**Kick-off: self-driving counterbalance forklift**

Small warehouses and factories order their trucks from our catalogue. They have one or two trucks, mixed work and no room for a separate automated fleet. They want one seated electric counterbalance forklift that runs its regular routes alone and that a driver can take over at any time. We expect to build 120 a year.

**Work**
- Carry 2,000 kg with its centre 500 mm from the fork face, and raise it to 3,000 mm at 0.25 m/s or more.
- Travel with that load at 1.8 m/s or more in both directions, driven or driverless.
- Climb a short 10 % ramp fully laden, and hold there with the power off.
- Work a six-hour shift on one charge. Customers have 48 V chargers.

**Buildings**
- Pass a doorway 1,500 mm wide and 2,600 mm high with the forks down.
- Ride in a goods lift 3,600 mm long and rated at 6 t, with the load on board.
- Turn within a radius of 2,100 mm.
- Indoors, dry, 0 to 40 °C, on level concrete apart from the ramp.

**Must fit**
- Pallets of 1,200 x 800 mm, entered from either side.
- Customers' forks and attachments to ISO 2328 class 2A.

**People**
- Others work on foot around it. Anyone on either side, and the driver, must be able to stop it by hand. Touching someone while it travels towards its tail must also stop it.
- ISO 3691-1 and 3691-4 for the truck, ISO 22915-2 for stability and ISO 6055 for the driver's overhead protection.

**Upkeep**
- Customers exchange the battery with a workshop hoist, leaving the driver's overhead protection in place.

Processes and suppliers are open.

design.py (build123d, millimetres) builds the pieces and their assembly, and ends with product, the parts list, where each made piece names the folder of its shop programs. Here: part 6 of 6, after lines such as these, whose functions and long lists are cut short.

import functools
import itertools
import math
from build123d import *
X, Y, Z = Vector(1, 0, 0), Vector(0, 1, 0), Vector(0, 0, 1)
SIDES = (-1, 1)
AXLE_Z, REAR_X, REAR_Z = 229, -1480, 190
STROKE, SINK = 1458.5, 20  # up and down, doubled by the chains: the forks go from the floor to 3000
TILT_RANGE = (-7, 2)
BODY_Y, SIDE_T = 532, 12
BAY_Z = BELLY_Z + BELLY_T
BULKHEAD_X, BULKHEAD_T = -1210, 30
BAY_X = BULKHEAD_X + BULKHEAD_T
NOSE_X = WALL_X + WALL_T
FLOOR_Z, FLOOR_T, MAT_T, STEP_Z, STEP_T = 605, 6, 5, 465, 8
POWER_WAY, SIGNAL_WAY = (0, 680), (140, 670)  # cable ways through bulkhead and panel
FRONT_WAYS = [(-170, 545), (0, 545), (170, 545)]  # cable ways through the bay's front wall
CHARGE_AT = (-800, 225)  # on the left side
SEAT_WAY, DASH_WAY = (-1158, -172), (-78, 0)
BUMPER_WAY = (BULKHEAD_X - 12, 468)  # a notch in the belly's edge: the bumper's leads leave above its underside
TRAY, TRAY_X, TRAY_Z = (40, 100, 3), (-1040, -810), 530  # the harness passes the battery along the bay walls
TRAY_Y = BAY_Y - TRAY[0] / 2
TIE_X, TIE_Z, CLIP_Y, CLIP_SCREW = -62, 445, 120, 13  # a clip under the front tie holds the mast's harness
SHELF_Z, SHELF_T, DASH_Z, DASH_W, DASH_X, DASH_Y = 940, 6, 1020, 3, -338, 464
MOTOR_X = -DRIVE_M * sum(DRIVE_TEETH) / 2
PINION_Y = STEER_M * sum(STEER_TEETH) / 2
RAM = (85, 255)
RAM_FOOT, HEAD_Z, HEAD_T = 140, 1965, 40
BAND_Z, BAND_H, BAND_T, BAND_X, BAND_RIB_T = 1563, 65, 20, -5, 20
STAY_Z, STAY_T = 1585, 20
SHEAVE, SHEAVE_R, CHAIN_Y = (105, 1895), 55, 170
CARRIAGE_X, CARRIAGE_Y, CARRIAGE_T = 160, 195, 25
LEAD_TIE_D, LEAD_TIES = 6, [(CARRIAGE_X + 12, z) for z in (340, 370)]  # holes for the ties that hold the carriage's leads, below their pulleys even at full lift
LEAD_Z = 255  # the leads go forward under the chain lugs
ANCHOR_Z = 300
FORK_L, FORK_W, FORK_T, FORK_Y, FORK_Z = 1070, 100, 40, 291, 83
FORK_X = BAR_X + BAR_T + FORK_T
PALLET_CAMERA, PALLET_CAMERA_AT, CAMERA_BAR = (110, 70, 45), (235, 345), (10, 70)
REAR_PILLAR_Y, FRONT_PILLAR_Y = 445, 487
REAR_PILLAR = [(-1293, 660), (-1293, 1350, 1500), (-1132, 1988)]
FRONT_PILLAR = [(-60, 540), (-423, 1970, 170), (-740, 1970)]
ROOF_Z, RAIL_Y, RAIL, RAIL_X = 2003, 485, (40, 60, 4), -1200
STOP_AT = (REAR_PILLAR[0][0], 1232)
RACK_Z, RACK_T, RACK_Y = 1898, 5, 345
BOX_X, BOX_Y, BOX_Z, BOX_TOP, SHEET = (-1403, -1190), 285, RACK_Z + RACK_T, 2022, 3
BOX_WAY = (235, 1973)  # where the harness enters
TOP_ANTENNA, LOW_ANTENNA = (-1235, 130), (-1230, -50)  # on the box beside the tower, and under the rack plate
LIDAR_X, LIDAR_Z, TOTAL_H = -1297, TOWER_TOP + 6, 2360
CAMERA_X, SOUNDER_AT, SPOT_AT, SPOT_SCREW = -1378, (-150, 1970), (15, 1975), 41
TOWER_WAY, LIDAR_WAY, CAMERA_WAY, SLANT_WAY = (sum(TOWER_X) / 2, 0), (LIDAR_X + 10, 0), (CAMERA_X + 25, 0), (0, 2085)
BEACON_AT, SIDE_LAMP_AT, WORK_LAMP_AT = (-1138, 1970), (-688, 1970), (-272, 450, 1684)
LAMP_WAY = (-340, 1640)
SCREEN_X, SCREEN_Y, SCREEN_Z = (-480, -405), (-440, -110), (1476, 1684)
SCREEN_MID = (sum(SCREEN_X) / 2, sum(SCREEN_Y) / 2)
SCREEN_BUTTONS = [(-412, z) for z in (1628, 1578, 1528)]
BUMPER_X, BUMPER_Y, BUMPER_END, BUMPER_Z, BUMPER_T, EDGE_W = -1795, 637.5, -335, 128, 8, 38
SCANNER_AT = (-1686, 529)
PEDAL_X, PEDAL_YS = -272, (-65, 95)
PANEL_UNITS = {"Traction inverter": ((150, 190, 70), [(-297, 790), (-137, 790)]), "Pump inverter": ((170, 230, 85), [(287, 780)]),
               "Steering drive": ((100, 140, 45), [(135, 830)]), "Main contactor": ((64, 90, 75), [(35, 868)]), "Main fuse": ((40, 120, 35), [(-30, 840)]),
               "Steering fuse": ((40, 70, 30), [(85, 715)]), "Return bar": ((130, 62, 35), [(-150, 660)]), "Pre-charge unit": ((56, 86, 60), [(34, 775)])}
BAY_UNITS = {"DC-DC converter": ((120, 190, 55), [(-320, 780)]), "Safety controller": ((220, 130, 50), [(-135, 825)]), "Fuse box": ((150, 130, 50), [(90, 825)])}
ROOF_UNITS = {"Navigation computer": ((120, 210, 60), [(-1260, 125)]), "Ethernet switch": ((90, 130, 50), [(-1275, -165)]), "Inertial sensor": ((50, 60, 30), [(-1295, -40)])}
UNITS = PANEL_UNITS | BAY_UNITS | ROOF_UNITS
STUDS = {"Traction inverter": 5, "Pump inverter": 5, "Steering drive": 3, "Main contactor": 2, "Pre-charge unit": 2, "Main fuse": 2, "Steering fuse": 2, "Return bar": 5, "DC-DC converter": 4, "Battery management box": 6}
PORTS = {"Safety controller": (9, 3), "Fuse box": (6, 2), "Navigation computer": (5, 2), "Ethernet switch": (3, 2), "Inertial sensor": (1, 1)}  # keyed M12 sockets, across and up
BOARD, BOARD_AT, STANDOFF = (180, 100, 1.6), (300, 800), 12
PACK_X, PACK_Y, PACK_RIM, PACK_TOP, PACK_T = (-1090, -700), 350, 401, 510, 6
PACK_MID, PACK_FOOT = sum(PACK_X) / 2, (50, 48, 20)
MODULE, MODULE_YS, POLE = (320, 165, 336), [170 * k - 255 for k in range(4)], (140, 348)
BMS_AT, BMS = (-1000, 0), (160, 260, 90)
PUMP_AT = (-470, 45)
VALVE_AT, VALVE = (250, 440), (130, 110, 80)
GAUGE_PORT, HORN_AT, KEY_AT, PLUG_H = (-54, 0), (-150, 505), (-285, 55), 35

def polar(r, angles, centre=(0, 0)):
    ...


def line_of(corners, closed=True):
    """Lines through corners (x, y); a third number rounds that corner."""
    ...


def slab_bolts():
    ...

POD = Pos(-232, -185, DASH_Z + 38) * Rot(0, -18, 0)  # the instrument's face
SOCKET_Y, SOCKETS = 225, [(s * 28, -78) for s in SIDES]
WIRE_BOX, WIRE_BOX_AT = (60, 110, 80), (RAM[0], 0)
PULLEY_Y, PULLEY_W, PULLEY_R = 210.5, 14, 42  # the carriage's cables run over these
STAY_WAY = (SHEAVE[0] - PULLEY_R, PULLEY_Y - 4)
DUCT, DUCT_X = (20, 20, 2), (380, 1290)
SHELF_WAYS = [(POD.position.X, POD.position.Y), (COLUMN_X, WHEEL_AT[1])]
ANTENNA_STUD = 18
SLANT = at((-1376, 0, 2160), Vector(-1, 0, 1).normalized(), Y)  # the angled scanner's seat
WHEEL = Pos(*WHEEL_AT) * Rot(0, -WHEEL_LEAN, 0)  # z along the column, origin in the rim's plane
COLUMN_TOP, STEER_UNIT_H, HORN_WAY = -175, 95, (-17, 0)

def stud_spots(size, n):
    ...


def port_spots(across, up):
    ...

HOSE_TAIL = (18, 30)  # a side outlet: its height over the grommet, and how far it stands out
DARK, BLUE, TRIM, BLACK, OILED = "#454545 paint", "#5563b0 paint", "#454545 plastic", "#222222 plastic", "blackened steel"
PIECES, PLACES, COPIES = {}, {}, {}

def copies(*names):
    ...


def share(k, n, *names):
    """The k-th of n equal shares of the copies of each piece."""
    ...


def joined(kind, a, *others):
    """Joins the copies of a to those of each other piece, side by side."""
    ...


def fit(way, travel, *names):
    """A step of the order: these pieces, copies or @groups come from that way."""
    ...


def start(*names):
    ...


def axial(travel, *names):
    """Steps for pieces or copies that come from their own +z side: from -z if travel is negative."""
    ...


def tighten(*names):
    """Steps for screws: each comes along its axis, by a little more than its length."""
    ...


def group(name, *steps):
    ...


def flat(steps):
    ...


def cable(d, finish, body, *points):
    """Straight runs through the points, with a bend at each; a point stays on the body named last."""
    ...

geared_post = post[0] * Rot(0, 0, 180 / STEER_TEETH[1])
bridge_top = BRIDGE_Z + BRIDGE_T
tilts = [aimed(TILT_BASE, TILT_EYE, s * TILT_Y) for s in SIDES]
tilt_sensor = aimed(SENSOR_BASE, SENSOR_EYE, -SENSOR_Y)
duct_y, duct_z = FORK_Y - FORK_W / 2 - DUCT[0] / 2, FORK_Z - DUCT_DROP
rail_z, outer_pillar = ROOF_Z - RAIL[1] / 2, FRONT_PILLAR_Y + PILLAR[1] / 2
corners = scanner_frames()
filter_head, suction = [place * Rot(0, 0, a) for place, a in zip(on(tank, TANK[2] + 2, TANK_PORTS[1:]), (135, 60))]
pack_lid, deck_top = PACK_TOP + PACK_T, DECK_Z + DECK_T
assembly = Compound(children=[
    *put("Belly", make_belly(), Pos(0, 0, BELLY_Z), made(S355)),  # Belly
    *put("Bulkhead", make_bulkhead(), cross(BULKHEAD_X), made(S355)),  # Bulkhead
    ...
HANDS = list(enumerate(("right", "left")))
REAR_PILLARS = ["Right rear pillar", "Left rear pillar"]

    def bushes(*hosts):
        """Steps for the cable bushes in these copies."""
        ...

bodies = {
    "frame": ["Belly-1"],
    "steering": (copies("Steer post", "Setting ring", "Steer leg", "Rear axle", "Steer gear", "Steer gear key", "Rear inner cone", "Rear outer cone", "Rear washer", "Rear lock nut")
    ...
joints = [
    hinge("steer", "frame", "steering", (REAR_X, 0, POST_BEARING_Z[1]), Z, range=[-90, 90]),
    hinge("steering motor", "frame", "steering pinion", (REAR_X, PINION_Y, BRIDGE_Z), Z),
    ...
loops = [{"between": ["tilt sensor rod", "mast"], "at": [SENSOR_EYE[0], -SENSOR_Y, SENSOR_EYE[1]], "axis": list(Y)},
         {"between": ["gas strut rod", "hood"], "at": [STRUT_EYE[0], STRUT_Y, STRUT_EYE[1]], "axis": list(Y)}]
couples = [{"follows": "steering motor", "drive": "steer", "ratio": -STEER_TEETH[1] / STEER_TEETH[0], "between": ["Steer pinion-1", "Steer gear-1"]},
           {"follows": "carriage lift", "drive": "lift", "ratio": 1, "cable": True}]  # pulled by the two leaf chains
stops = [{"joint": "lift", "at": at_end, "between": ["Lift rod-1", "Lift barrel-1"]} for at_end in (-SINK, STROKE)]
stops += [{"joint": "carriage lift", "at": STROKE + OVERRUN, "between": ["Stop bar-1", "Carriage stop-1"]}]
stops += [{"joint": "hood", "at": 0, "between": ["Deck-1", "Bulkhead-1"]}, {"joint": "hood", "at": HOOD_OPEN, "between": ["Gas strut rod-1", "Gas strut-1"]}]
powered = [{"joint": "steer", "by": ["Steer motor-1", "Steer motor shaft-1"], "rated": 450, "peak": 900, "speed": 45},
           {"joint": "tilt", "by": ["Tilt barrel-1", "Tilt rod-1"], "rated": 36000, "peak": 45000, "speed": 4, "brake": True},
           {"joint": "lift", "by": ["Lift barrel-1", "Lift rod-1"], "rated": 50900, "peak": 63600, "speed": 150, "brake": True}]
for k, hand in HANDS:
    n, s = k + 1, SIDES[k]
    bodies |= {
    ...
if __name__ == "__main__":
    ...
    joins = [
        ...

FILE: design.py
        *joined("press", "Front tyre", "Front rim"), *joined("press", "Rear tyre", "Rear rim"),
        *[[f"{part}-{k + 1}", host, "press"] for k, host in enumerate(copies("Hub housing", "Steer housing")) for part in ("Large bearing cup", "Small bearing cup", "Shaft seal")],
        *joined("press", "Planetary sun", "Ball bearing inner ring"),
        *[[ring, host, "press"] for ring, host in zip(copies("Sheave outer ring"), copies("Sheave", "Sheave"))],
        *joined("weld", "Steer leg", "Steer post", "Rear axle"), *joined("press", "Rear hub", "Rear inner cup", "Rear outer cup", "Rear seal", "Hub cap"),

        *[j for k, hand in HANDS for n in [k + 1] for j in
          joined("weld", f"{hand.title()} outer upright", f"Upright head-{n}") + joined("weld", f"Outer flange-{n}", *share(k, 2, "Cylinder stay", "Pivot lug", "Foot gusset"), "Foot tie")
          + [j for m in (n, n + 2) for j in joined("weld", f"Outer flange-{m}", f"{hand.title()} outer upright", f"Upright head-{n}", f"Top plate-{n}", "Mast band", f"Inner tilt lug-{n}")]],
        *joined("weld", "Foot tie", "Foot gusset"), *joined("weld", "Mast band", "Band rib"), *joined("weld", "Top brace", "Top plate"), *joined("weld", "Cylinder stay", "Mast band", "Chain guard", "Socket bracket"),
        *joined("weld", "Lug bridge", "Inner tilt lug", "Outer tilt lug"), *joined("weld", "Sensor post", "Right outer upright"),
        *joined("weld", "Pin keeper-1", "Eye pin-1"), *joined("weld", "Pin keeper-2", "Eye pin-2"),
        *joined("weld", "Pin keeper-3", "Base pin-1"), *joined("weld", "Pin keeper-4", "Base pin-2"),
        *[[seat, race, "press"] for seat, race in zip(copies("Roller stub", "Top pin"), copies("Mast roller race"))], *joined("press", "Mast roller race", "Thrust pad"),
        *[j for n in (1, 2) for j in joined("weld", f"Inner web-{n}", f"Inner flange-{n}", f"Inner flange-{n + 2}") + joined("weld", f"Inner flange-{n}", "Crosshead", "Inner tie")],
        *joined("weld", "Crosshead", "Sheave hanger", "Carriage stop"),
        *[[stub, host, "weld"] for stub, host in zip(copies("Roller stub"), copies("Inner web") + sorted(2 * copies("Carriage plate")))],
        *joined("weld", "Sheave pin", "Sheave keeper"), *joined("snap", "Sheave pin", "Pulley circlip"),
        *joined("weld", "Carriage plate", "Lower fork bar", "Upper fork bar", "Chain lug", "Camera bar", "Stop bar"),
        *[j for rail in copies("Backrest rail") for j in joined("weld", rail, "Backrest side", "Backrest bar")],

        *joined("weld", "Roof beam", *REAR_PILLARS, "Beam cover", "Rack hanger", "Rear slat"), *joined("weld", "Right rear pillar", "Right rail"), *joined("weld", "Left rear pillar", "Left rail"),
        *[[pillar, plug, "press"] for pillar, plug in zip(copies(*REAR_PILLARS), copies("Pillar plug"))],
        *joined("weld", "Right rail", "Rail cap-1", "Rail cap-3", "Grid bar"), *joined("weld", "Left rail", "Rail cap-2", "Grid bar", "Mid bar"),
        *joined("weld", "Mid bar", "Rail cap-4", "Rail cap-5", "Front pillar", "Roof link", "Roof hoop", "Front slat"), *joined("weld", "Grid bar", "Roof link", "Rear slat"),
        *joined("weld", "Roof hoop", "Front slat", "Roof plate"), *joined("weld", "Front pillar", "Pillar pad", "Dash shelf", "Dash side", "Lamp bracket"),
        *[[sleeve, copies(*REAR_PILLARS, "Front pillar")[k // 2], "weld"] for k, sleeve in enumerate(copies("Pillar sleeve"))],
        *joined("weld", "Front pillar-2", "Grab handle"), *joined("weld", "Dash side", "Kick panel"), *joined("weld", "Dash shelf", "Sensor tab"),
        *joined("weld", "Lamp bracket", "Lamp shelf"), *joined("weld", "Rack plate", "Rack hanger", "Rack arm"), *[[arm, cap, "weld"] for arm, cap in zip(2 * copies("Rack arm"), copies("Arm cap"))],
        *joined("weld", "Roof box", "Box rib", "Box front"), *joined("press", "Roof box", "Box nut", "Camera nut", "Box plug"),
        *joined("weld", "Tower shell", "Tower foot", "Tower top"), *joined("weld", "Tower back", "Slant cheek"), *joined("weld", "Tower top", "Tower visor"),
        *joined("weld", "Screen case", "Screen rib", "Screen pad"), *joined("snap", "Screen case", "Display"), *joined("glue", "Display", "Display glass"),
        *joined("glue", "Bumper plate", "Safety edge"), *joined("weld", "Bumper plate", "Cable guard"), *joined("weld", "Scanner hood", "Scanner skirt", "Scanner kerb"),
        *joined("weld", "Column", "Column foot", "Column head"), *joined("press", "Handwheel", "Horn cap"),  # the cap clips in
        *joined("weld", "Battery tray", "Battery wall", "Battery foot"), *joined("press", "Battery management box", "Battery plug"), *joined("press", "Oil tank", "Tank grommet"),
        *[[seat, fitting, "press"] for seat, fitting in zip(copies("Tank grommet"), copies("Tank breather", "Return filter", "Suction fitting"))],
    ]

    def drive_steps(k):
        """One wheel drive, built on the bench and pushed into its cheek from outside."""
        out, mine, own = Y * SIDES[k], functools.partial(share, k, 2), functools.partial(share, k, 3)
        motor, hub, unit = (f"{HANDS[k][1]} {n}" for n in ("motor", "hub", "drive"))
        return [
            group(motor, start(*mine("Traction stator", "Traction rotor")), fit(X, 20, *mine("Brake key")), fit(-out, 90, *mine("Brake body", "Brake disc")), tighten(*mine("Brake screw")),
                  fit(-out, 30, *own("Encoder")), tighten(*own("Encoder screw")), fit(X, 20, *mine("Drive pinion key")), fit(out, 40, *mine("Drive pinion"))),
            # A tube through the small cup backs the large cone while the shaft is pressed in; the small cone follows, with the shaft standing on its flange
            group(hub, start(*mine("Hub housing")), fit(-out, 50, *own("Small bearing cup")), fit(out, 50, *own("Large bearing cup", "Large bearing cone")), fit(out, 20, *own("Shaft seal")),
                  fit(out, 120, *mine("Hub shaft")), fit(-out, 70, *own("Small bearing cone")), fit(-out, 50, *own("Thrust washer")), fit(-out, 45, *own("Lock nut"))),
            # The ball bearing is pressed on by its inner ring, with the sun standing on a post through the carrier's spline
            group(unit + " gear", start(*mine("Planetary ring", "Planetary sun", "Planetary carrier")), fit(-out, 70, *mine("Gear case lid")), fit(X, 20, *mine("Drive gear key")), fit(-out, 60, *mine("Drive gear")),
                  fit(-out, 20, *mine("Ball bearing outer ring", "Ball bearing inner ring"))),
            group(unit, start(*mine("Gear case")), fit(-out, 60, "@" + motor), tighten(*mine("Traction motor screw")), fit(out, 60, f"@{unit} gear"),
                  fit(out, 85, *mine("Gear case dowel")), tighten(*mine("Gear case screw")), axial(12, *mine("Oil plug", "Case breather"))),
            fit(out, 600, "@" + unit), tighten(*mine("Gear case bolt")), fit(out, 200, "@" + hub), axial(180, *mine("Hub housing bolt")),
            group(unit + " wheel", start(*mine("Front rim")), fit(-out, 220, *mine("Front tyre"))), fit(out, 260, f"@{unit} wheel"), tighten(*mine("Front wheel bolt")),
        ]

    def rear_wheel_steps(k):
        out, mine, hub = Y * SIDES[k], functools.partial(share, k, 2), f"{HANDS[k][1]} rear hub"
        return [group(hub, start(*mine("Rear hub")), fit(-out, 40, *mine("Rear inner cup", "Rear inner cone")), fit(-out, 15, *mine("Rear seal")), fit(out, 45, *mine("Rear outer cup", "Rear outer cone"))),
                fit(out, 110, "@" + hub), fit(out, 30, *mine("Rear washer")), fit(out, 25, *mine("Rear lock nut")), fit(out, 15, *mine("Hub cap")),
                group(hub + " wheel", start(*mine("Rear rim")), fit(-out, 150, *mine("Rear tyre"))), fit(out, 160, f"@{hub} wheel"), tighten(*mine("Rear wheel bolt"))]

    def from_sides(travel, *names):
        return [fit(Y * s, travel, *share(k, 2, name)) for name in names for k, s in enumerate(SIDES)]

    def each(way, travel, *names):
        return [fit(way, travel, name) for name in names]

    def fork_steps(k):
        out, mine, fork = Y * SIDES[k], functools.partial(share, k, 2), f"{HANDS[k][1]} fork"
        return [group(fork, start(*mine("Fork")), fit(-out, 40, *mine("Fork duct")), axial(32, *mine("Fork duct screw")), fit(X, 40, *mine("Fork sensor")),
                      tighten(*mine("Fork sensor screw"))), fit(out, 340, "@" + fork), fit(Z, 50, *mine("Latch body", "Latch plunger"))]

    def roller_steps(k):
        """A roller with its shim and pad, onto its stub."""
        return [axial(35, f"Mast roller race-{k + 1}", f"Mast roller-{k + 1}"), axial(10, f"Pad shim-{k + 1}"), axial(10, f"Thrust pad-{k + 1}")]

    def along(names, *moves):
        return {**start(*names), "path": [list(m) for m in moves]}

    order = flat([
        start("Belly"), each(Z, 100, "Bulkhead", "Front wall"), fit(Z, 850, "Bay wall", "Tank stop"), fit(X, 100, "Bay slab"), fit(Z, 400, "Cable tray"), fit(-Y, 30, "Strut post"), fit(Z, 750, "Cheek"), fit(X, 160, "Front tie", "Keel bar"),
        each(-X, 400, "Steer plate", "Steer rib", "Rear gusset", "Gear guard"), fit(Z, 30, "Pillar plate"), fit(Z, 420, "Right step", "Left step"), fit(Z, 300, "Front gusset"),
        fit(-Y, 300, "Right fender"), fit(Y, 300, "Left fender"), fit(Z, 20, "Fender strap"), fit(-Y, 120, "Right side plate"), fit(Y, 120, "Left side plate"), from_sides(340, "Trunnion"),
        drive_steps(0), drive_steps(1),

        group("steering fork", start("Steer leg"), fit(Y, 160, "Rear axle"), fit(Z, 30, "Steer post")),
        group("steering unit", start("Steer housing"), fit(-Z, 50, *share(2, 3, "Large bearing cup", "Large bearing cone")), fit(-Z, 20, "Shaft seal-3"),
              fit(-Z, 240, "@steering fork"), fit(Z, 125, "Setting ring"), fit(Z, 125, *share(2, 3, "Small bearing cup", "Small bearing cone")), rear_wheel_steps(0), rear_wheel_steps(1)),
        fit(-Z, 300, "@steering unit"), tighten("Steer housing bolt"), fit(Plane(geared_post).x_dir, 30, "Steer gear key"), fit(Z, 110, "Steer gear"), fit(Z, 60, "Thrust washer-3"), fit(Z, 55, "Lock nut-3"),
        group("steering motor", start("Steer motor", "Steer motor shaft"), fit(-Y, 20, "Steer pinion key"), fit(-Z, 40, "Steer pinion"), axial(10, "Steer pinion washer"), tighten("Steer pinion screw"),
              fit(-Z, 90, "Steer bridge"), tighten("Steer motor screw")),
        fit(Z, 90, "@steering motor"), fit(Z, 35, "Bridge dowel"), tighten("Steer bridge bolt"),
        fit(Z, 30, "Encoder-3"), tighten(*share(2, 3, "Encoder screw")),

        *[fit(-X, 400, slab) for slab in copies("Weight slab")], fit(Z, 480, "Centre slab"),
        *[along([bolt for bolt, (y, _) in zip(copies("Slab bolt"), slab_bolts()) if y * s > 0], X * 135, Y * (-30 * s), Z * 700) for s in SIDES],
        group("controllers", start("Controller panel"), fit(-X, 30, *PANEL_UNITS), tighten("Controller screw")), fit(Z, 330, "@controllers"), tighten("Panel screw"),
        fit(-X, 420, "Counterweight"), fit(Z, 100, "Top slab"), tighten("Counterweight bolt"),
        fit(Z, 330, "Upper tail"), tighten("Upper tail bolt"),

        group("tank", start("Oil tank"), axial(10, "Tank grommet")), fit(Z, 760, "@tank"), fit(Z, 760, "Tank strap"), tighten("Strap screw"), fit(Z, 420, "Tank breather", "Return filter", "Suction fitting"),
        fit(Z, 760, "Pump unit"), tighten("Pump bolt"), fit(Z, 500, "Valve block"), axial(110, "Valve block screw"), axial(20, "Pressure sensor"), axial(20, "Horn"),
        *[fit(Z, 250, *share(k, 2, "Tilt barrel", "Tilt rod", "Tilt rod eye")) for k in (0, 1)],
        *[step for k, hand in HANDS for step in (group(f"{hand} base pin", start(f"Base pin-{k + 1}"), fit(Y * SIDES[k], 10, f"Pin keeper-{k + 3}")), fit(Y * SIDES[k], 200, f"@{hand} base pin"))],
        tighten("Base keeper screw"), axial(10, *share(0, 4, "Grease nipple")),
        bushes("Bulkhead-1"), bushes("Front wall-1", "Bay wall-2"), axial(20, "Cable clip"), tighten("Cable clip screw"),
        fit(X, 100, *BAY_UNITS), axial(100, "Bay unit screw"), fit(X, 12, "Board standoff"), fit(X, 20, "Driver board"), axial(40, "Board screw"), fit(Y, 60, "Charge socket"), tighten("Charge socket screw"),
        group("battery lid", start("Battery lid"), bushes("Battery lid-1"), fit(Z, 20, "Battery management box"), tighten("Management box screw")),
        group("battery", start("Battery tray"), fit(-X, 30, "Battery wall-1"), fit(X, 30, "Battery wall-2"), from_sides(30, "Battery foot"), fit(Z, 390, "Cell module"), tighten("Module screw"),
              fit(Z, 20, "@battery lid"), tighten("Battery lid screw")), fit(Z, 820, "@battery"), axial(420, "Battery bolt"), fit(Z, 30, "Battery plug"),
        group("floor", start("Floor"), bushes("Floor-1"), fit(Z, 30, "Pedal base-1", "Pedal treadle-1"), fit(Z, 30, "Pedal base-2", "Pedal treadle-2"), tighten("Pedal screw")),
        fit(Z, 340, "@floor"), fit(Z, 340, "Floor hatch"), tighten("Floor screw"), fit(Z, 340, "Floor mat"),

        group("guard", start("Roof beam"), each(-Y, 30, "Right rear pillar", "Right rail"), each(Y, 30, "Left rear pillar", "Left rail"), each(Z, 70, "Beam cover", "Grid bar", "Rear slat", "Roof link"),
              each(X, 40, "Mid bar", "Front slat", "Roof hoop"), from_sides(70, "Front pillar"), axial(45, "Pillar sleeve"), fit(-X, 10, "Rail cap-1", "Rail cap-2"), fit(X, 10, "Rail cap-3"), axial(10, "Rail cap-4", "Rail cap-5"),
              each(-Z, 110, "Roof plate", "Rack hanger", "Rack plate", "Rack arm"), each(-X, 330, "Pillar pad", "Grab handle", "Dash shelf", "Dash side", "Kick panel"), fit(X, 30, "Sensor tab"),
              fit(-X, 10, *share(0, 2, "Arm cap")), fit(X, 10, *share(1, 2, "Arm cap")), from_sides(20, "Lamp bracket"), fit(Z, 30, "Lamp shelf"), bushes("Dash shelf-1", "Roof plate-1", "Rack hanger-1", *copies("Front pillar"))),
        fit(Z, 520, "@guard"), tighten("Rear pillar bolt", "Front pillar bolt"), fit(-Y, 220, "Right cowl"), fit(Y, 220, "Left cowl"), axial(10, *share(0, 2, "Cover washer")), tighten("Cowl screw"),
        *[step for k, hand in HANDS for step in (group(f"{hand} side cover", start(f"{hand.title()} side cover"), fit(Y * -SIDES[k], 60, *share(k, 2, "Cover block"))),
                                                 fit(Y * SIDES[k], 80, f"@{hand} side cover"))],
        *[along(share(k, 2, "Side cover screw"), Y * (-90 * s), Z * 480) for k, s in enumerate(SIDES)],
        fit(Z, 600, "Gas strut", "Gas strut rod"), along(["Strut foot screw"], Y * -40, X * 35, Z * 600),
        group("deck", start("Deck"), fit(-Z, 30, "Hinge arm", "Strut lug", "Latch bracket")),
        along(["@deck"], Z * 90, X * 20, Z * 160, X * 80, Y * -1100), axial(25, "Hood pivot screw"), along(["Strut eye screw"], Y * -60, Z * 140),
        along(["Hood"], Z * 200, X * 80, Y * -1100), bushes("Deck-1"), axial(40, "Large spacer"), fit(X, 30, "Hood latch body", "Hood latch plunger"),
        fit(Z, 30, "Tail lid"), tighten("Tail lid screw"),
        group("seat", start("Seat"), fit(-Y, 20, "Armrest bracket"), axial(10, "Armrest boss"), tighten("Armrest bracket screw"), fit(-Y, 30, "Armrest", "Armrest stop head"), tighten("Armrest screw")),
        fit(Z, 100, "@seat"), tighten("Seat bolt"),
        group("dash", start("Dash"), fit(Plane(POD).z_dir, 20, "Instrument"), tighten("Instrument screw"), axial(12, "Instrument nut"),
              axial(55, "Key switch"), axial(70, "Button ring-4")), fit(-X, 260, "@dash"), axial(100, *share(1, 2, "Cover washer")), axial(100, "Dash screw"),
        axial(100, "Small spacer"), group("column", start("Column foot"), axial(30, "Column"), axial(30, "Column head")), fit(Z, 100, "@column"), tighten("Column screw"),
        fit(Plane(WHEEL).z_dir, 30, "Steering sensor", "Steering sensor shaft"), tighten("Steering sensor screw"), axial(240, "Column shroud"), tighten("Shroud screw"),
        axial(140, "Handwheel"), axial(120, "Handwheel screw"), axial(100, "Horn cap"),

        group("carriage", start("Lower fork bar"), each(-X, 30, "Carriage plate"), fit(X, 30, "Upper fork bar"), fit(-X, 120, "Camera bar"), fit(-X, 80, "Chain lug", "Stop bar"),
              axial(20, *copies("Roller stub")[2:]), [roller_steps(k) for k in range(2, 6)], axial(80, "Pallet camera"), axial(80, "Pallet camera screw"), fit(Z, 30, "Fork stop"), tighten("Fork stop screw"),
              *[step for k in (0, 1) for step in (group(f"front chain {k + 1}", start(f"Front chain-{k + 1}"), fit(-Z, 70, f"Anchor lock nut-{k + 3}")), fit(Z, 70, f"@front chain {k + 1}"))],
              fit(-Z, 50, *share(1, 2, "Anchor nut"))),
        *[group(f"{hand} sheave", start(f"Sheave-{k + 1}"), *[fit(Y * (SIDES[k] * way), 25, f"Sheave outer ring-{n}", f"Sheave inner ring-{n}") for way, n in ((1, k + 1), (-1, k + 3))],
                axial(10, f"Sheave shim-{k + 1}", f"Sheave shim-{k + 3}")) for k, hand in HANDS],
        group("inner mast", start("Crosshead"), fit(X, 30, *share(0, 2, "Inner flange")), fit(X, 30, "Inner web"), fit(X, 30, *share(1, 2, "Inner flange")), fit(-X, 30, "Inner tie"),
              fit(-Z, 30, "Sheave hanger", "Carriage stop"), axial(35, *share(0, 3, "Roller stub")),
              *[step for k, hand in HANDS for out in [Y * SIDES[k]] for step in (
                  roller_steps(k), fit(-Z, 110, f"@{hand} sheave", f"Cable pulley-{k + 1}"),
                  group(f"{hand} sheave pin", start(f"Sheave pin-{k + 1}"), fit(-out, 10, f"Sheave keeper-{k + 1}")), fit(-out, 95, f"@{hand} sheave pin"),
                  fit(out, 8, f"Pulley circlip-{k + 1}"))],
              tighten("Sheave keeper screw"), axial(10, *share(3, 4, "Grease nipple")), fit(-Z, 500, "@carriage")),
        group("mast", start("Foot tie"), fit(X, 30, *share(0, 2, "Outer flange")), fit(X, 30, "Right outer upright", "Left outer upright"), fit(X, 30, *share(1, 2, "Outer flange")), fit(Z, 130, "Upright head"),
              fit(-X, 80, "Foot gusset"), fit(-X, 30, "Pivot lug"), fit(-X, 130, "Cylinder stay"), fit(-X, 260, "Mast band"), fit(-X, 80, "Band rib"),
              from_sides(30, "Top plate", "Inner tilt lug", "Lug bridge", "Outer tilt lug"), fit(-X, 110, "Top brace"), fit(X, 40, "Chain guard"), fit(-Z, 30, "Socket bracket"), fit(-Y, 30, "Sensor post"),
              bushes(*copies("Cylinder stay")), axial(20, "Mast socket"), axial(30, "Junction box"), tighten("Junction box screw"), fit(Z, 30, "Height encoder"), tighten("Height encoder screw"),
              *[fit(Z, 1900, f"Lift barrel-{n}", f"Lift rod-{n}") for n in (1, 2)], tighten("Barrel foot screw"),
              *[step for k in (0, 1) for step in (group(f"rear chain {k + 1}", start(f"Rear chain-{k + 1}"), fit(-Z, 70, f"Anchor lock nut-{k + 1}")), fit(Z, 470, f"@rear chain {k + 1}"))],
              fit(-Z, 50, *share(0, 2, "Anchor nut")), fit(Z, 2000, "@inner mast"), tighten("Rod head screw"),
              *[step for n in (7, 8) for step in (group(f"top roller {n - 6}", start(f"Mast roller race-{n}", f"Mast roller-{n}"), roller_steps(n - 1)[1:]), fit(Z, 130, f"@top roller {n - 6}"))],
              fit(Z, 120, "Top roller shim"), axial(85, "Top pin"), tighten("Top pin screw")),
        axial(-40, "Pivot shim"), axial(-40, "Pivot bush"), along(["@mast"], Z * 90, X * 330), fit(-Z, 60, "Pivot cap"), tighten("Pivot cap screw"),
        *[step for k, hand in HANDS for step in (group(f"{hand} eye pin", start(f"Eye pin-{k + 1}"), fit(Y * SIDES[k], 10, f"Pin keeper-{k + 1}")), fit(Y * SIDES[k], 100, f"@{hand} eye pin"))],
        tighten("Eye keeper screw"), axial(10, *copies("Grease nipple")[2:6]), fit(Z, 60, "Tilt sensor", "Tilt sensor rod"), axial(40, "Sensor base screw", "Sensor eye screw"),
        fork_steps(0), fork_steps(1),
        group("backrest", start("Backrest rail-1"), each(Z, 30, "Backrest bar", "Backrest rail-2"), from_sides(30, "Backrest side")), fit(Z, 1000, "@backrest"), tighten("Backrest bolt"),

        *[group(f"{hand} corner scanner", start(f"Scanner hood-{k + 1}"), fit(Plane(corners[k]).x_dir, 100, f"Scanner kerb-{k + 1}", f"Scanner skirt-{k + 1}"), bushes(f"Scanner hood-{k + 1}")) for k, hand in HANDS],
        # The edge is pushed onto the plate's rim from one end to the other
        group("bumper", start("Bumper plate"), fit(Z, 20, "Cable guard", "Bumper tab"), {"put": ["Safety edge-1"], "in_place": "wound"}, tighten("Bumper screw"),
              fit(Z, 20, "@right corner scanner", "@left corner scanner"), *[along(share(k, 2, "Scanner hood screw"), Z * 30, Plane(corners[k]).x_dir * 100) for k in (0, 1)],
              *[along(share(k, 3, "Scanner base", "Scanner dome"), -Z * 22, Plane(corners[k]).x_dir * 100) for k in (0, 1)], tighten(*copies("Scanner screw")[:4])),
        fit(-Z, 200, "@bumper"), tighten("Bumper bolt"),
        axial(25, "Antenna-2"), axial(20, "Antenna nut-2"),
        group("roof box", start("Roof box"), axial(6, "Box nut", "Camera nut"), fit(-X, 20, "Box rib"), fit(X, 20, "Box front"), bushes("Roof box-1", "Box front-1"), axial(6, "Box plug"), tighten("Blanking screw"),
              axial(25, "Antenna-1"), axial(20, "Antenna nut-1")),
        fit(Z, 140, "@roof box"), tighten("Roof box screw"),
        group("angled scanner", start("Slant bracket"), bushes("Slant bracket-1"), fit(Plane(SLANT).z_dir, 20, *share(2, 3, "Scanner base", "Scanner dome")), tighten(*share(2, 3, "Scanner screw"))),
        group("tower back", start("Tower back"), fit(-X, 20, "Slant cheek"), bushes("Tower back-1"), fit(Plane(SLANT).z_dir, 60, "@angled scanner"), tighten("Slant screw")),
        group("tower", start("Tower foot"), each(Z, 20, "Tower shell", "Tower top"), fit(-X, 50, "Tower visor"), bushes("Tower top-1"), fit(-X, 70, "@tower back"), tighten("Tower back screw")),
        fit(Z, 30, "@tower"), tighten("Tower screw"), fit(Z, 20, "Lidar mount", "Lidar body", "Lidar plate", "Lidar head"), tighten("Lidar screw"),
        fit(-X, 60, "Camera bracket"), tighten("Camera foot screw"), fit(-X, 70, "Camera", "Camera window"), tighten("Camera screw"),
        # The leads are drawn in and given their plugs, and all are plugged in through the open back, which goes on last
        fit(-X, 230, *ROOF_UNITS), tighten("Roof unit screw"), fit(-X, 30, "Box back"), tighten("Box back screw"),
        axial(20, "Sounder"), tighten("Sounder screw"), *[axial(20, *share(k, 3, "Spot lamp", "Spot lens")) for k in range(3)], tighten("Spot lamp screw"),
        axial(20, "Beacon base", "Beacon body", "Beacon lens"), tighten("Beacon screw"), fit(Z, 20, "Work lamp"), tighten("Work lamp screw"),
        axial(10, "Pillar plug"), axial(20, "Station base", "Station lid", "Station collar", "Station head"), tighten("Station screw"),
        group("screen", start("Screen case"), fit(X, 40, "Screen rib"), fit(X, 70, "Screen pad"), bushes("Screen pad-1"), axial(45, "Display", "Display glass"), axial(55, "Stop button", "Stop button head"),
              axial(55, "Mode selector", "Mode selector knob"), axial(55, "Start button", "Start button cap"), axial(70, *copies("Button ring")[:3]), fit(X, 80, "Screen back"), tighten("Screen back screw"),
              fit(Z, 20, "Screen swivel"), tighten("Swivel foot screw")), along(["@screen"], -Z * 70, -X * 330), along(["Swivel top screw"], -Z * 30, -X * 200),
    ])

    free_ports = {name: iter(port_spots(*field)) for name, field in PORTS.items()}

    def terminal(name, k=None, copy=0, out=30):
        """Stud k of a control unit, or else its signal plug or its next free socket, and a point in front of it."""
        size = (*BMS[:2], BMS[2] + PLUG_H) if name == "Battery management box" else UNITS[name][0]
        spot = stud_spots(size, STUDS[name])[k] if k is not None else next(free_ports[name]) if name in PORTS else (0, size[1] / 2 - 27)
        return [(PLACES[name][copy] * Pos(*spot, size[2] + lift)).position for lift in (0, out)]

    def in_box(name, out=36):
        """The next free socket of a roof unit, a point behind it, and one above that, level with the harness."""
        (long, _, high), (y, z) = UNITS[name][0], next(free_ports[name])
        socket_, behind = [(PLACES[name][0] * Pos(-long / 2 - 10 - lift, y, high / 2 + z)).position for lift in (0, out - z / 2)]
        return [socket_, behind, (behind.X, behind.Y, BOX_WAY[1] + 10 - z / 2)]

    def safety():
        return terminal("Safety controller", out=20)

    def fused():
        return terminal("Fuse box", out=20)

    def computer():
        return in_box("Navigation computer")

    def switch():
        return in_box("Ethernet switch")

    def link(d, finish, a, b, *between):
        return cable(d, finish, "frame", *a, *between, *b[::-1])

    lying = {}

    def berth(way, d, inside):
        """The lowest place in a hole or tray that is still free for a cable, from its middle."""
        others = lying.setdefault(way, [])
        spot = next((y, z) for z in range(-50, 50) for y in sorted(range(-43, 44), key=abs)
                    if inside(y, z) and all(math.dist((y, z), p) >= (d + e) / 2 + 0.5 for p, e in others))
        others.append((spot, d))
        return spot

    def in_bush(way, hole, d):
        dy, dz = berth(way, d, lambda y, z: math.hypot(y, z) <= (hole - 5 - d) / 2)
        return way[0] + dy, way[1] + dz

    def power(d, behind=-1250):
        """Forward through the bulkhead."""
        spot = in_bush(POWER_WAY, 90, d)
        return [(x, *spot) for x in (behind, BAY_X - 20, BAY_X + 80)]

    def signal(d):
        """Rearward through the bulkhead."""
        spot = in_bush(SIGNAL_WAY, 50, d)
        return [(x, *spot) for x in (BAY_X + 30, BAY_X - 20, BULKHEAD_X - 42)]

    def forward(k, d):
        """Round the battery in a cable tray, and through the bay's front wall."""
        s, (wide, high, wall) = SIDES[k == 2], TRAY
        dy, dz = berth(s, d, lambda y, z: abs(y) <= (wide - d) / 2 - wall - 0.5 and z >= (d - high) / 2 + wall + 0.5)
        tray, spot = (s * TRAY_Y + dy, TRAY_Z + high / 2 + dz), in_bush(FRONT_WAYS[k], 70, d)
        rear, front = PACK_X[0] - 24 - 0.7 * s * dy, PACK_X[1] + 16 + s * dy / 2
        return [(rear, s * 250, tray[1] + 55), (rear, *tray), (front, *tray), (front, *spot), (NOSE_X + 45, *spot)]

    def in_pillar(path, y, beside, *stations_):
        wire = line_of(path, closed=False)
        return [(p.X, y, p.Y) for u in stations_ for p in [wire @ u + Z.cross(wire % u) * beside]]

    PILLAR_BEND = (0.76, 0.8, 0.84, 0.88, 0.93)

    def up_front_pillar(s, d, lane, top=PILLAR_BEND):
        """From the battery bay, under the floor, through the cowl, and past the pillar's sleeves on either side."""
        beside, y = math.copysign(16, lane), s * FRONT_PILLAR_Y + abs(lane) - 11
        to_foot = [(-520, s * 165 + lane / 2, 588), (-330, s * 280 + lane / 2, 588), (-258, s * 310, 594), (-235 + lane / 2, s * 400, 598), (-205 + lane / 2, s * 475, 592),
                   (-110, s * 490, 525 + lane / 3), (-56 - beside, y, 522)]
        return [*forward(1 + s, d), *to_foot, *in_pillar(FRONT_PILLAR, y, beside, 0.005, 0.3, 0.6, *top)]

    def roof_lane(aside, dz):
        return [(x + aside, y + aside, z + dz) for x, y, z in roof_way]

    def to_roof(d, dy, aside, dz):
        """From the battery bay, up the left rear pillar and into the roof box."""
        return [*signal(d), (-1265, 260, 625 + dz), (-1279, 410, 618 + dz), *in_pillar(REAR_PILLAR, REAR_PILLAR_Y + dy, -15, 0, 0.2, 0.4, 0.55, 0.7, 0.85, 0.94), *roof_lane(aside, dz)]

    def to_screen(dz):
        """From the right front pillar, down the swivel into the screen's case."""
        x, z = SIDE_LAMP_AT
        return [(x, -490, z + dz), (x, -458, z + dz), (x + 3, -458, 1920 + dz), (-640, -410, 1925 + dz), (-510, -310, 1968 + dz), (SCREEN_MID[0] + dz, SCREEN_MID[1], 1975 + dz), (SCREEN_MID[0] + dz, SCREEN_MID[1], 1658)]

    def over(x, y, z, r):
        return [(x + dx, y, z + dz) for dx, dz in polar(r / math.cos(math.pi / 8), (157.5, 112.5, 67.5, 22.5))]

    def to_coupling(k, y, *between):
        """From the junction box, up behind the left upright, to the rear of the coupling at y."""
        up = [(160, 350, 920), (150, 354, 960), (112, 350, 1020), (110, 305, 1100), (108, 302, 1400), (20, 300, 1460)]
        return [*[(x, lane + 7 * k, z) for x, lane, z in up], *between, (-75, y, coupling_z), (BAND_X + BAND_T / 2 - 38, y, coupling_z)]

    def to_carriage(s, y, lane):
        """From the front of the coupling at y, through the stay, over the pulley, and down the carriage plate's rear edge, to which it is tied."""
        pulley, inside = s * (PULLEY_Y + lane), s * (CARRIAGE_Y - 9 + lane)
        return [(19, s * y, coupling_z), (44, s * y, coupling_z), (STAY_WAY[0], s * (STAY_WAY[1] + lane), STAY_Z - 30), (STAY_WAY[0], s * (STAY_WAY[1] + lane), STAY_Z + STAY_T + 20),
                "inner mast", *over(SHEAVE[0], pulley, SHEAVE[1], PULLEY_R), "carriage", (CARRIAGE_X - 3, pulley, LEAD_TIES[0][1]), (CARRIAGE_X - 9, pulley, LEAD_Z + 30),
                (CARRIAGE_X - 9, inside, LEAD_Z), (245, inside, LEAD_Z), (245, inside, 400)]

    def on_board(x, y):
        return [(BAY_X + STANDOFF + 12 + lift, BOARD_AT[0] + x, BOARD_AT[1] + y) for lift in (0, 30)]

    RED, BLACK_LEAD, ORANGE, GREY, HOSE = "#b02018 rubber", "black rubber", "#d06a18 rubber", "#3a3a3a rubber", "black rubber"
    BOX = "Battery management box"
    INVERTERS = [("Traction inverter", 0), ("Traction inverter", 1), ("Pump inverter", 0), ("Steering drive", 0)]
    module_z = BAY_Z + PACK_T + POLE[1]
    roof_way = [(BEACON_AT[0], REAR_PILLAR_Y + 4, BEACON_AT[1]), (BEACON_AT[0], 400, BEACON_AT[1]), (-1125, 310, BOX_WAY[1]), (-1125, *BOX_WAY), (-1290, *BOX_WAY)]
    mast_foot = [(-330, 150, 440), (-140, CLIP_Y, TIE_Z - 7.3), (10, CLIP_Y, TIE_Z - 7.3), (15, 220, 470), "mast", (60, 330, 530), (150, 450, 548), (190, 460, 620), (190, 460, 750)]

    fuse_inlet = fused()
    (sensor_y, camera_y), coupling_z = [SOCKET_Y + y for y, _ in SOCKETS], STAY_Z + SOCKETS[0][1]

    def plug_pilot(dx):
        return [(PLACES[BOX][0] * Pos(dx, 46 - BMS[1] / 2, BMS[2] + PLUG_H + lift)).position for lift in (0, 25)]

    # Supply rails
    #   48 V, 450 Ah, 600 A (1000 A for 30 s): four modules in series > management box > battery plug > 630 A fuse > 600 A contactor, and back by the return bar (120 mm2)
    #   > pump inverter, 320 A (70 mm2), traction inverters, 2 x 125 A (35 mm2) and, through a 50 A fuse, the steering drive, 25 A (6 mm2): 595 A with every motor at its rating
    #   The pre-charge unit bridges the contactor: 5 A through 10 ohm fill the drives' 30 mF to 95 % in 0.9 s. Their logic runs on 24 V from their signal leads,
    #   and the contactor closes only once they report that voltage over CAN
    #   The peaks below are phase currents at low speed; the management box holds the inverters to its limit over CAN. Charging socket, 225 A (70 mm2), with its pilot and CAN lead
    #   24 V, 25 A: the management box's fused outlet > DC-DC converter, which the key switch enables > fuse box > driver board (10 A), safety controller (7.5 A),
    #   roof box and screen (7.5 A), horn (3 A), each work lamp and side spot lamp (2 A). The safety controller limits each sensor's lead to 2 A
    #   5 V, 20 mA: safety controller > tilt sensor and pedals
    # Drives and their inputs
    #   traction motors, 2 x 350 A peak: traction inverters (3 x 35 mm2); brakes, 2 x 2.1 A: driver board; motor encoders: CAN
    #   pump motor, 550 A peak: pump inverter (3 x 70 mm2); lift, lower and two tilt coils, 1 A each: driver board, pulsed, with freewheel diodes and measured current
    #   steering motor, 70 A peak: steering drive (3 x 6 mm2); post encoder and steering sensor: CAN; the horn button through that sensor's slip ring
    #   height encoder, tilt sensor, lift pressure, fork-tip sensors, pedals, seat and belt switches, corner scanners, screen buttons: safety controller
    #   inertial sensor, screen, beacon, sounder, rear spot lamp, two Wi-Fi antennas: navigation computer; lidar, angled scanner, camera and pallet camera: power and data from its Ethernet switch
    #   horn, work lamps and side spot lamps: an outlet of the fuse box each; cell voltages and temperatures: slave boards > management box
    #   four stop buttons and the safety edge: two channels of the safety controller, each with its own force-guided relay on the driver board:
    #   contactor and pre-charge relay open, the valves close and the brakes apply. Both relays, their rail, all eight switches and the contactor's mirror contact are read back before each start
    # Limits that the safety controller keeps, from height, tilt and lift pressure
    #   no lift over 2100 kg; lowering stops when the pressure falls under that of the empty carriage, as it does when the chains go slack
    #   with the forks low and the mast tilted forward it travels at 0.3 m/s at most
    #   with the forks above 500 it travels only with the mast upright or tilted back, at 0.3 m/s, and above 1500 at 0.1 m/s; it tilts forward only on its brakes, by 2 degrees at most
    #   a stop with the forks above 500 first slows the motors at 0.03 g, under watch, and then opens the relays (IEC 60204-1, category 1)
    #   driverless, it travels counterweight first behind its scanners; forks first, it creeps at 0.3 m/s behind the pallet camera and the fork-tip sensors
    # In the pillars, the roof beam, the belly's notches and the bumper's guards, where no bush can be fitted, the cables run in corrugated sleeving
    cables = [
        *[cable(18, ORANGE, "frame", (x, a, module_z), (x, a + 40, module_z + 14), (x, b - 40, module_z + 14), (x, b, module_z))
          for k, (a, b) in enumerate(zip(MODULE_YS, MODULE_YS[1:])) for x in [PACK_MID + POLE[0] * (-1) ** k]],
        *[cable(18, lead, "frame", (PACK_MID - POLE[0], s * MODULE_YS[3], module_z), (BMS_AT[0] - 5, s * 200, module_z + 10), (BMS_AT[0], s * 12, module_z), (BMS_AT[0], s * 12, pack_lid))
          for s, lead in zip(SIDES, (BLACK_LEAD, RED))],
        *[cable(5, GREY, "frame", (PACK_MID + 20, a + 8, module_z - 4), (PACK_MID + 20, a + 8, module_z + 16), (PACK_MID + 20, b - 8, module_z + 16), (PACK_MID + 20, b - 8, module_z - 4))
          for a, b in zip(MODULE_YS, MODULE_YS[1:])],
        cable(5, GREY, "frame", (PACK_MID + 20, MODULE_YS[0] - 8, module_z - 4), (PACK_MID + 20, MODULE_YS[0] - 8, module_z + 16), (PACK_MID - 50, MODULE_YS[0], module_z + 12), (BMS_AT[0] + 60, 0, module_z + 8),
              (BMS_AT[0] + 18, 0, module_z + 8), (BMS_AT[0] + 18, 0, pack_lid)),
        link(18, RED, terminal(BOX, 0, out=75), terminal("Main fuse", 1, out=75), *power(18, -1330)[::-1]),
        link(18, RED, terminal("Main fuse", 0, out=110), terminal("Main contactor", 1, out=70)),
        link(18, BLACK_LEAD, terminal(BOX, 1, out=100), terminal("Return bar", 0, out=60), *power(18, -1315)[::-1]),
        *[link(d, RED, terminal("Main contactor", 0, out=85), terminal(name, 0, copy, out), (-1385, y, 790))
          for (name, copy), d, y, out in zip(INVERTERS[:3] + [("Steering fuse", 0)], (11, 11, 14, 6), (-130, -30, 200, 80), (90, 90, 80, 60))],
        link(6, RED, terminal("Steering fuse", 1), terminal("Steering drive", 0), (-1320, 120, 750)),
        *[link(d, BLACK_LEAD, terminal("Return bar", k, out=out), terminal(name, 1, copy, out - 20), (-1255 - out, y, z))
          for (name, copy), d, k, out, y, z in zip(INVERTERS, (11, 11, 14, 6), (4, 3, 1, 2), (60, 75, 105, 120), (-240, -165, 150, 10), (700, 700, 730, 745))],
        *[link(14, lead, terminal(BOX, k, out=50), [(CHARGE_AT[0] + s * 13, BODY_Y - 45, CHARGE_AT[1])], (-1040, 60 + s * 15, 690), (-1140, 320 + s * 15, 520), (-1125, 400, CHARGE_AT[1] + 40 + s * 10),
               (-1020, 415, CHARGE_AT[1] + s * 10), (CHARGE_AT[0] + s * 13, 415, CHARGE_AT[1] + s * 10))
          for k, s, lead in ((2, -1, RED), (3, 1, BLACK_LEAD))],
        link(5, GREY, plug_pilot(12), [(CHARGE_AT[0], BODY_Y - 45, CHARGE_AT[1] + 18)], (-1040, 100, 690), (-1140, 355, 520), (-1125, 410, CHARGE_AT[1] + 70), (-1020, 425, CHARGE_AT[1] + 25), (CHARGE_AT[0], 425, CHARGE_AT[1] + 22)),
        *[link(6, lead, terminal(BOX, k + 4), terminal("DC-DC converter", k), (-1040, -240 + 20 * k, 690)) for k, lead in enumerate((RED, BLACK_LEAD))],
        *[link(7, lead, terminal("DC-DC converter", k + 2), fuse_inlet, (-1095, -130, 728 + 10 * k)) for k, lead in enumerate((RED, BLACK_LEAD))],
        link(7, GREY, fused(), on_board(-63, 34)), link(7, GREY, fused(), safety(), (-1098, -10, 790)),
        link(8, GREY, safety(), on_board(0, 35), (-1100, 100, 900)), link(8, GREY, safety(), on_board(43, 20), (-1100, 100, 910)), link(5, GREY, safety(), on_board(52, 35), (-1100, 100, 890)),
        link(6, GREY, safety(), plug_pilot(-12), (-1060, -90, 740)),
        link(5, GREY, on_board(-19, -35), terminal("Main contactor"), *signal(5), (-1320, 80, 760)),
        link(4, GREY, on_board(75, 35), terminal("Main contactor"), *signal(4), (-1326, 74, 790)),  # its mirror contact
        link(4, GREY, on_board(76, -35), terminal("Pre-charge unit"), *signal(4), (-1310, 90, 745)),
        *[link(4, RED, terminal("Main contactor", k, out=40), terminal("Pre-charge unit", k, out=55)) for k in (0, 1)],
        *[link(5, GREY, safety(), terminal(name, None, copy), (-1105, 60, 745), *signal(5), (-1335, 130 - 40 * (k < 2), 760), (-1335, 130 - 230 * (k < 2), 870)) for k, (name, copy) in enumerate(INVERTERS)],
        cable(10, ORANGE, "frame", *terminal("Steering drive", 2), (-1360, 115, 800), (REAR_X + 48, PINION_Y, 810)),
        cable(5, GREY, "frame", *terminal("Steering drive"), (-1380, 60, 760), (-1420, 10, 645), (REAR_X + 18, 0, bridge_top + 14)),

        *[cable(14, ORANGE, "frame", *terminal("Pump inverter", j + 2, out=46 + 15 * j), *power(14, -1351 - 15 * j), *way, (PUMP_AT[0] - 25 + 25 * j, *way[-1][1:]), (PUMP_AT[0] - 25 + 25 * j, way[-1][1], BAY_Z + 235))
          for j in range(3) for way in [forward(2, 14)]],
        *[cable(11, ORANGE, "frame", *terminal("Traction inverter", j + 2, k, 75 - 38 * k + 12 * j), *power(11, -1365 + 38 * k - 12 * j), *forward(k, 11),
                (-490, -146 + 146 * k + dy, 578), (-300, -146 + 220 * k + dy, 578), (-230, s * 215 + dy, 500), (MOTOR_X + dy, s * 240 + dy, 390), (MOTOR_X + dy, s * 240 + dy, AXLE_Z + 86))
          for k, s in enumerate(SIDES) for j, dy in enumerate((-12, 0, 12))],
        *[cable(5, GREY, "frame", *on_board(19 * k - 57, -35), (-1105, 0, 730 + 6 * k), *forward(1, 5), (-480, 22 + 6 * k, 562), (-290, 22 + 6 * k, 562), (MOTOR_X - 30, s * 100, 355), (MOTOR_X, s * 100, AXLE_Z + 82.5)) for k, s in enumerate(SIDES)],
        *[cable(5, GREY, "frame", *safety(), *forward(1, 5), (-480, 37 + 3 * s, 562), (-280, 37 + 3 * s, 562), (MOTOR_X - 20, s * 38, 310), (MOTOR_X, s * 42, AXLE_Z + 18)) for s in SIDES],
        cable(8, GREY, "frame", *on_board(28, -35), *forward(2, 8), (-540, 215, 510), (-540, 226, 477)),
        cable(5, GREY, "frame", *safety(), *forward(2, 5), (-515, 200, 500), (-492, VALVE_AT[0] + GAUGE_PORT[0], VALVE_AT[1]), (NOSE_X + VALVE[2] + 34, VALVE_AT[0] + GAUGE_PORT[0], VALVE_AT[1])),
        cable(5, GREY, "frame", *fused(), *forward(1, 5), (-480, -22, 570), (-280, -22, 570), (-110, -80, 425), (-35, -85, 425), (-28, HORN_AT[0] + 32, HORN_AT[1] - 32)),
        *[cable(4, GREY, "frame", *safety(), *forward(1, 4), (-480, y / 4, 592), (-330, y / 2, 592), (PEDAL_X + 60, y, 575), (PEDAL_X + 60, y, FLOOR_Z + FLOOR_T)) for y in PEDAL_YS],
        *[cable(5, GREY, "frame", *source, *forward(1, 5), (-480, 6 * k - 6, 592), (-200, 6 * k - 6, 570), (DASH_WAY[0] - 3, 6 * k - 6, 570), (DASH_WAY[0] - 3, 6 * k - 6, 640), (-52, y / 3 + 6 * k, 780), (-45, y / 2 + 6 * k, 870), (-130, y + 6 * k, 900),
                (x, y + 3 * k - 4, 920), (x, y + 3 * k - 4, 958), *ends)
          for k, (source, (x, y), ends) in enumerate(((safety(), SHELF_WAYS[0], [POD.position]), (safety(), SHELF_WAYS[1], [(WHEEL * Pos(0, 0, COLUMN_TOP)).position]),
                                                      (terminal("DC-DC converter"), SHELF_WAYS[0], [(*KEY_AT, 956), (*KEY_AT, DASH_Z - 47)])))],
        cable(3, GREY, "handwheel", *[(WHEEL * Pos(*p)).position for p in ((-10, 0, -70), (*HORN_WAY, -66), (*HORN_WAY, -4))]),  # from the slip ring to the horn button
        cable(4, GREY, "frame", *safety(), *forward(1, 4), (-480, -30, 592), (-200, -14, 555), (DASH_WAY[0] + 6, 0, 555), (DASH_WAY[0] + 6, 0, 640), (-52, -250, 780), (-52, -375, 925), "tilt sensor", (tilt_sensor * Pos(36, 15, 0)).position),
        # The seat's two leads hang in a loop that lets the hood open
        *[cable(6, GREY, "frame", *safety(), (-1102, -200 + s * 4, 690), (-1102, -255 + s * 4, 690), "hood", (-1110, -235 + s * 4, 905), (SEAT_WAY[0], SEAT_WAY[1] + s * 4, 905), (SEAT_WAY[0], SEAT_WAY[1] + s * 4, 952), *ends)
          for s, ends in zip(SIDES, ([(-1164, -235, 960), (-1160, -250, 1040), (-1090, -262, 1150), (-1080, -255, 1256)], [(-1090, -152, 950), (-1090, -152, 978)]))],

        cable(10, GREY, "frame", *safety(), *forward(2, 10), (-400, 150, 520), *mast_foot),

        cable(5, GREY, "mast", (160, 480, 750), (160, 480, 560), (90, 360, 522), (25, 290, 460), (40, 100, 300), (RAM[0], 28, 260), (RAM[0], 28, RAM_FOOT + WIRE_BOX[2])),
        cable(1.2, "stainless steel", "mast", (RAM[0], 0, RAM_FOOT + WIRE_BOX[2] - 10), "inner mast", (RAM[0], 0, HEAD_Z)),  # the height encoder's wire
        # Each fork-tip sensor and the pallet camera has a lead of its own from the junction box, through a coupling of its own; the fourth coupling is spare
        cable(4, GREY, "mast", *to_coupling(0, -sensor_y, (-25, 280, 1550), (-25, -130, 1550))),
        cable(4, GREY, "mast", *to_coupling(1, sensor_y, (-70, 270, 1480))),
        cable(5, GREY, "mast", *to_coupling(2, camera_y, (-70, 310, 1495))),
        *[cable(4, GREY, "mast", *to_carriage(s, sensor_y, -2.6), (282, s * 184, 400), (282, s * 160, 245),  # a loop that lets the fork slide
                f"{hand} fork", (292, s * 290, 245), (296, s * 236, 396), (322, s * 236, 396), (322, s * 236, 120), (345, s * duct_y, duct_z + 6), (DUCT_X[0], s * duct_y, duct_z + 5.5),
                (DUCT_X[1] - 25, s * duct_y, duct_z + 5.5)) for s, (_, hand) in zip(SIDES, HANDS)],
        cable(5, GREY, "mast", *to_carriage(1, camera_y, 2.1), (250, 100, 396), (298, 50, 385), (300, 0, PALLET_CAMERA_AT[1] + 8), (PALLET_CAMERA_AT[0] + PALLET_CAMERA[2], 0, PALLET_CAMERA_AT[1] + 8)),
        # The pallet camera's Ethernet lead, from the switch to the junction box, is tied along the mast's harness
        cable(5, GREY, "frame", *switch(), *to_roof(5, 8, -6.2, 0)[::-1], *forward(2, 5), (-400, 160, 520), *[p if p == "mast" else (p[0], p[1] + 11, p[2] - 5 * (p[2] < 700)) for p in mast_foot]),
        *[cable(18, OILED, "mast", (SHEAVE[0] - SHEAVE_R, s * CHAIN_Y, STAY_Z + STAY_T + 243), "inner mast", *over(SHEAVE[0], s * CHAIN_Y, SHEAVE[1], SHEAVE_R),
                "carriage", (SHEAVE[0] + SHEAVE_R, s * CHAIN_Y, ANCHOR_Z + STAY_T + 110), (SHEAVE[0] + SHEAVE_R, s * CHAIN_Y, ANCHOR_Z + STAY_T + 72)) for s in SIDES],

        cable(7, GREY, "frame", *fused(), (-1105, 120, 740), *to_roof(7, -11, 0, 0), *computer()[::-1]),
        cable(5, GREY, "frame", *safety(), (-1105, 80, 740), *to_roof(5, -4, 0, 6.2), *computer()[::-1]),
        *[cable(5, GREY, "frame", *safety(), (-1105, 70, 730), *signal(5), (-1270, 140 + s * 120, 612), (-1307, s * 410, 612), *in_pillar(REAR_PILLAR, s * REAR_PILLAR_Y, 15, 0, 0.2, 0.36),
                (STOP_AT[0] - 4, s * 450, STOP_AT[1] - 6), (STOP_AT[0], s * 465, STOP_AT[1])) for s in SIDES],
        link(6, GREY, computer(), switch()), link(5, GREY, computer(), in_box("Inertial sensor")),
        *[cable(3, BLACK_LEAD, "frame", *computer(), (x - 40, y, BOX_WAY[1] + 6), (x, y, BOX_WAY[1] + 6), (x, y, z))
          for (x, y), z in ((TOP_ANTENNA, BOX_TOP - ANTENNA_STUD), (LOW_ANTENNA, RACK_Z + ANTENNA_STUD))],
        # The two leads to the box's back lie in a loop, so that it can be held aside and unplugged
        *[cable(5, GREY, "frame", *computer(), (-1300, y + 60, z + 24), (-1300, y, z + 24), (-1372, y, z), (BOX_X[0], y, z)) for y, z in (SPOT_AT, SOUNDER_AT)],
        cable(4, GREY, "frame", *computer(), *roof_lane(6, 0)[::-1], (BEACON_AT[0], RAIL_Y + RAIL[0] / 2, BEACON_AT[1])),
        *[cable(5, GREY, "frame", *switch(), *ends) for ends in (
            [(-1272, -4, 1985), (-1272, -4, 2060), (*LIDAR_WAY, 2210), (*LIDAR_WAY, LIDAR_Z)],
            [(-1278, 3, 1985), (-1278, 3, 2050), (-1305, *SLANT_WAY), (-1342, *SLANT_WAY), (SLANT * Pos(0, 0, -25)).position, SLANT.position],
            [(*CAMERA_WAY, 1990), (CAMERA_X + 24, 0, BOX_TOP + 40)])],
        cable(5, GREY, "frame", *computer(), *to_roof(5, 2, 0, -6.2)[::-1], *up_front_pillar(-1, 5, 16), *to_screen(2), (-442, -262, 1639)),
        cable(4, GREY, "frame", *safety(), *up_front_pillar(-1, 4, 6), *to_screen(-2.6)),
        *[cable(4, GREY, "frame", *fused(), *up_front_pillar(s, 4, -16), (SIDE_LAMP_AT[0], s * 495, SIDE_LAMP_AT[1]), (SIDE_LAMP_AT[0], s * outer_pillar, SIDE_LAMP_AT[1])) for s in SIDES],
        *[cable(4, GREY, "frame", *fused(), *up_front_pillar(s, 4, -6, ()),
                (LAMP_WAY[0], s * FRONT_PILLAR_Y, LAMP_WAY[1]), (LAMP_WAY[0], s * 448, LAMP_WAY[1]), (-325, s * 445, 1690), (-305, s * WORK_LAMP_AT[1], 1722)) for s in SIDES],
        *[cable(4, GREY, "frame", to_screen(-2.6)[-1], (-425, -340, 1650), (-424, y + 22, z + 4), (SCREEN_X[0] + 47, y, z)) for y, z in SCREEN_BUTTONS],
        *[cable(5, GREY, "frame", *safety(), (-1105, 90, 725), *signal(5), (-1245, 140 + s * 120, 608), (x, s * 500, 608), (x, s * 500, 200), (x, s * (BUMPER_WAY[1] + 8), 150), (x, s * (BUMPER_WAY[1] + 8), 109), (x, s * 520, 109), *ends)
          for s, x, ends in [(s, BUMPER_WAY[0] - 3, [(-1222, s * 538, 125), (-1232, s * 542, 160), (-1295, s * 564, 152), (-1575, s * 564, 150), (-1615, s * 520, 190), (-1640, s * 500, 262), (-1675, s * 522, 270), (SCANNER_AT[0], s * SCANNER_AT[1], 248)]) for s in SIDES]
          + [(1, BUMPER_WAY[0] + 3, [(-1205, 560, 115), (-1195, BUMPER_Y - EDGE_W, 120)])]],

        # Hoses: tank > pump > valve block > cylinders, and back to the filter
        cable(26, HOSE, "frame", *[(suction * Pos(x, 0, HOSE_TAIL[0])).position for x in (49, 139)], (-330, 15, 237), (-428, 15, 237)),
        cable(18, HOSE, "frame", (-512, 15, 237), (-585, 20, 280), (-600, 110, 400), (-600, 185, 425)),
        cable(18, HOSE, "frame", (-600, 185, 460), (-600, 70, 460), (-545, -40, 537), *[(filter_head * Pos(x, 0, HOSE_TAIL[0])).position for x in (140, 66)]),
        *[cable(16, HOSE, "frame", (-590, VALVE_AT[0] + s * 30, 402), (-540, 270 + s * 20, 378), (-330, 100 + s * 140, 385), (-110, s * 185, 365), (-10, s * 215, 320), "mast", (10, s * 250, 215), (RAM[0] - 30, s * RAM[1], 165)) for s in SIDES],
        *[cable(11, HOSE, "frame", (-590, VALVE_AT[0] + s * 20 + 30 * k, 478), (-520, 270 + 25 * k, 540), (-300, s * 120 + 120, 545 + 14 * k), (-262 + 45 * k, s * 290, 578), (-255 + 45 * k, s * 345, 584),
                *[(-160, s * 378, 618), (-95, s * 388, 650)][:2 * k], f"{hand} tilt barrel", (tilts[s > 0] * Pos(75 + 215 * k, 0, 52)).position)
          for s, (_, hand) in zip(SIDES, HANDS) for k in (0, 1)],
    ]

    product = {
        "name": "Autonomous counterbalance forklift, 2 t",
        "yearly": 120,
        "pieces": PIECES,
        "bodies": bodies,
        "joins": joins,
        "joints": joints,
        "stops": stops,
        "loops": loops,
        "couples": couples,
        "drives": powered,
        "tools": [{"on": "Fork-1", "at": [FORK_X + 500, 0, FORK_Z], "payload_kg": 2000}],
        "rolls": {"along": [1, 0, 0], "wheels": [[f"{hand}{end} wheel", f"{tyre_}-{k + 1}"] for k, hand in HANDS for end, tyre_ in (("", "Front tyre"), (" rear", "Rear tyre"))]},
        "cables": cables,
        "order": order,
        "show": [{"move": {"roll": 700, "accelerator": 12}, "seconds": 1.2}, {"move": {"accelerator": 0, "lift": 100, "tilt": TILT_RANGE[0]}, "seconds": 0.8},
                 {"move": {"steer": 70, "handwheel": -280}, "seconds": 0.8}, {"move": {"steer": 0, "handwheel": 0, "tilt": 0}, "seconds": 0.8},
                 {"move": {"lift": STROKE}, "seconds": 1.8}, {"move": {"tilt": 2}, "seconds": 0.5}, {"move": {"lift": 0, "tilt": 0, "roll": 0}, "seconds": 1.8}],
        "carries": [{"on": copies("Fork"), "newtons": 19620}, {"on": ["Seat-1"], "newtons": 1200}],
        "spec": {"size": [3210, 1275, 2360], "grams": 3210000, "volts": 48,
                 "flows": [{"of": "oil", "bar": 0.1, "bore": 16, "in": list((filter_head * Pos(60, 0, HOSE_TAIL[0])).position), "out": list((suction * Pos(43, 0, HOSE_TAIL[0])).position)}]},
    }
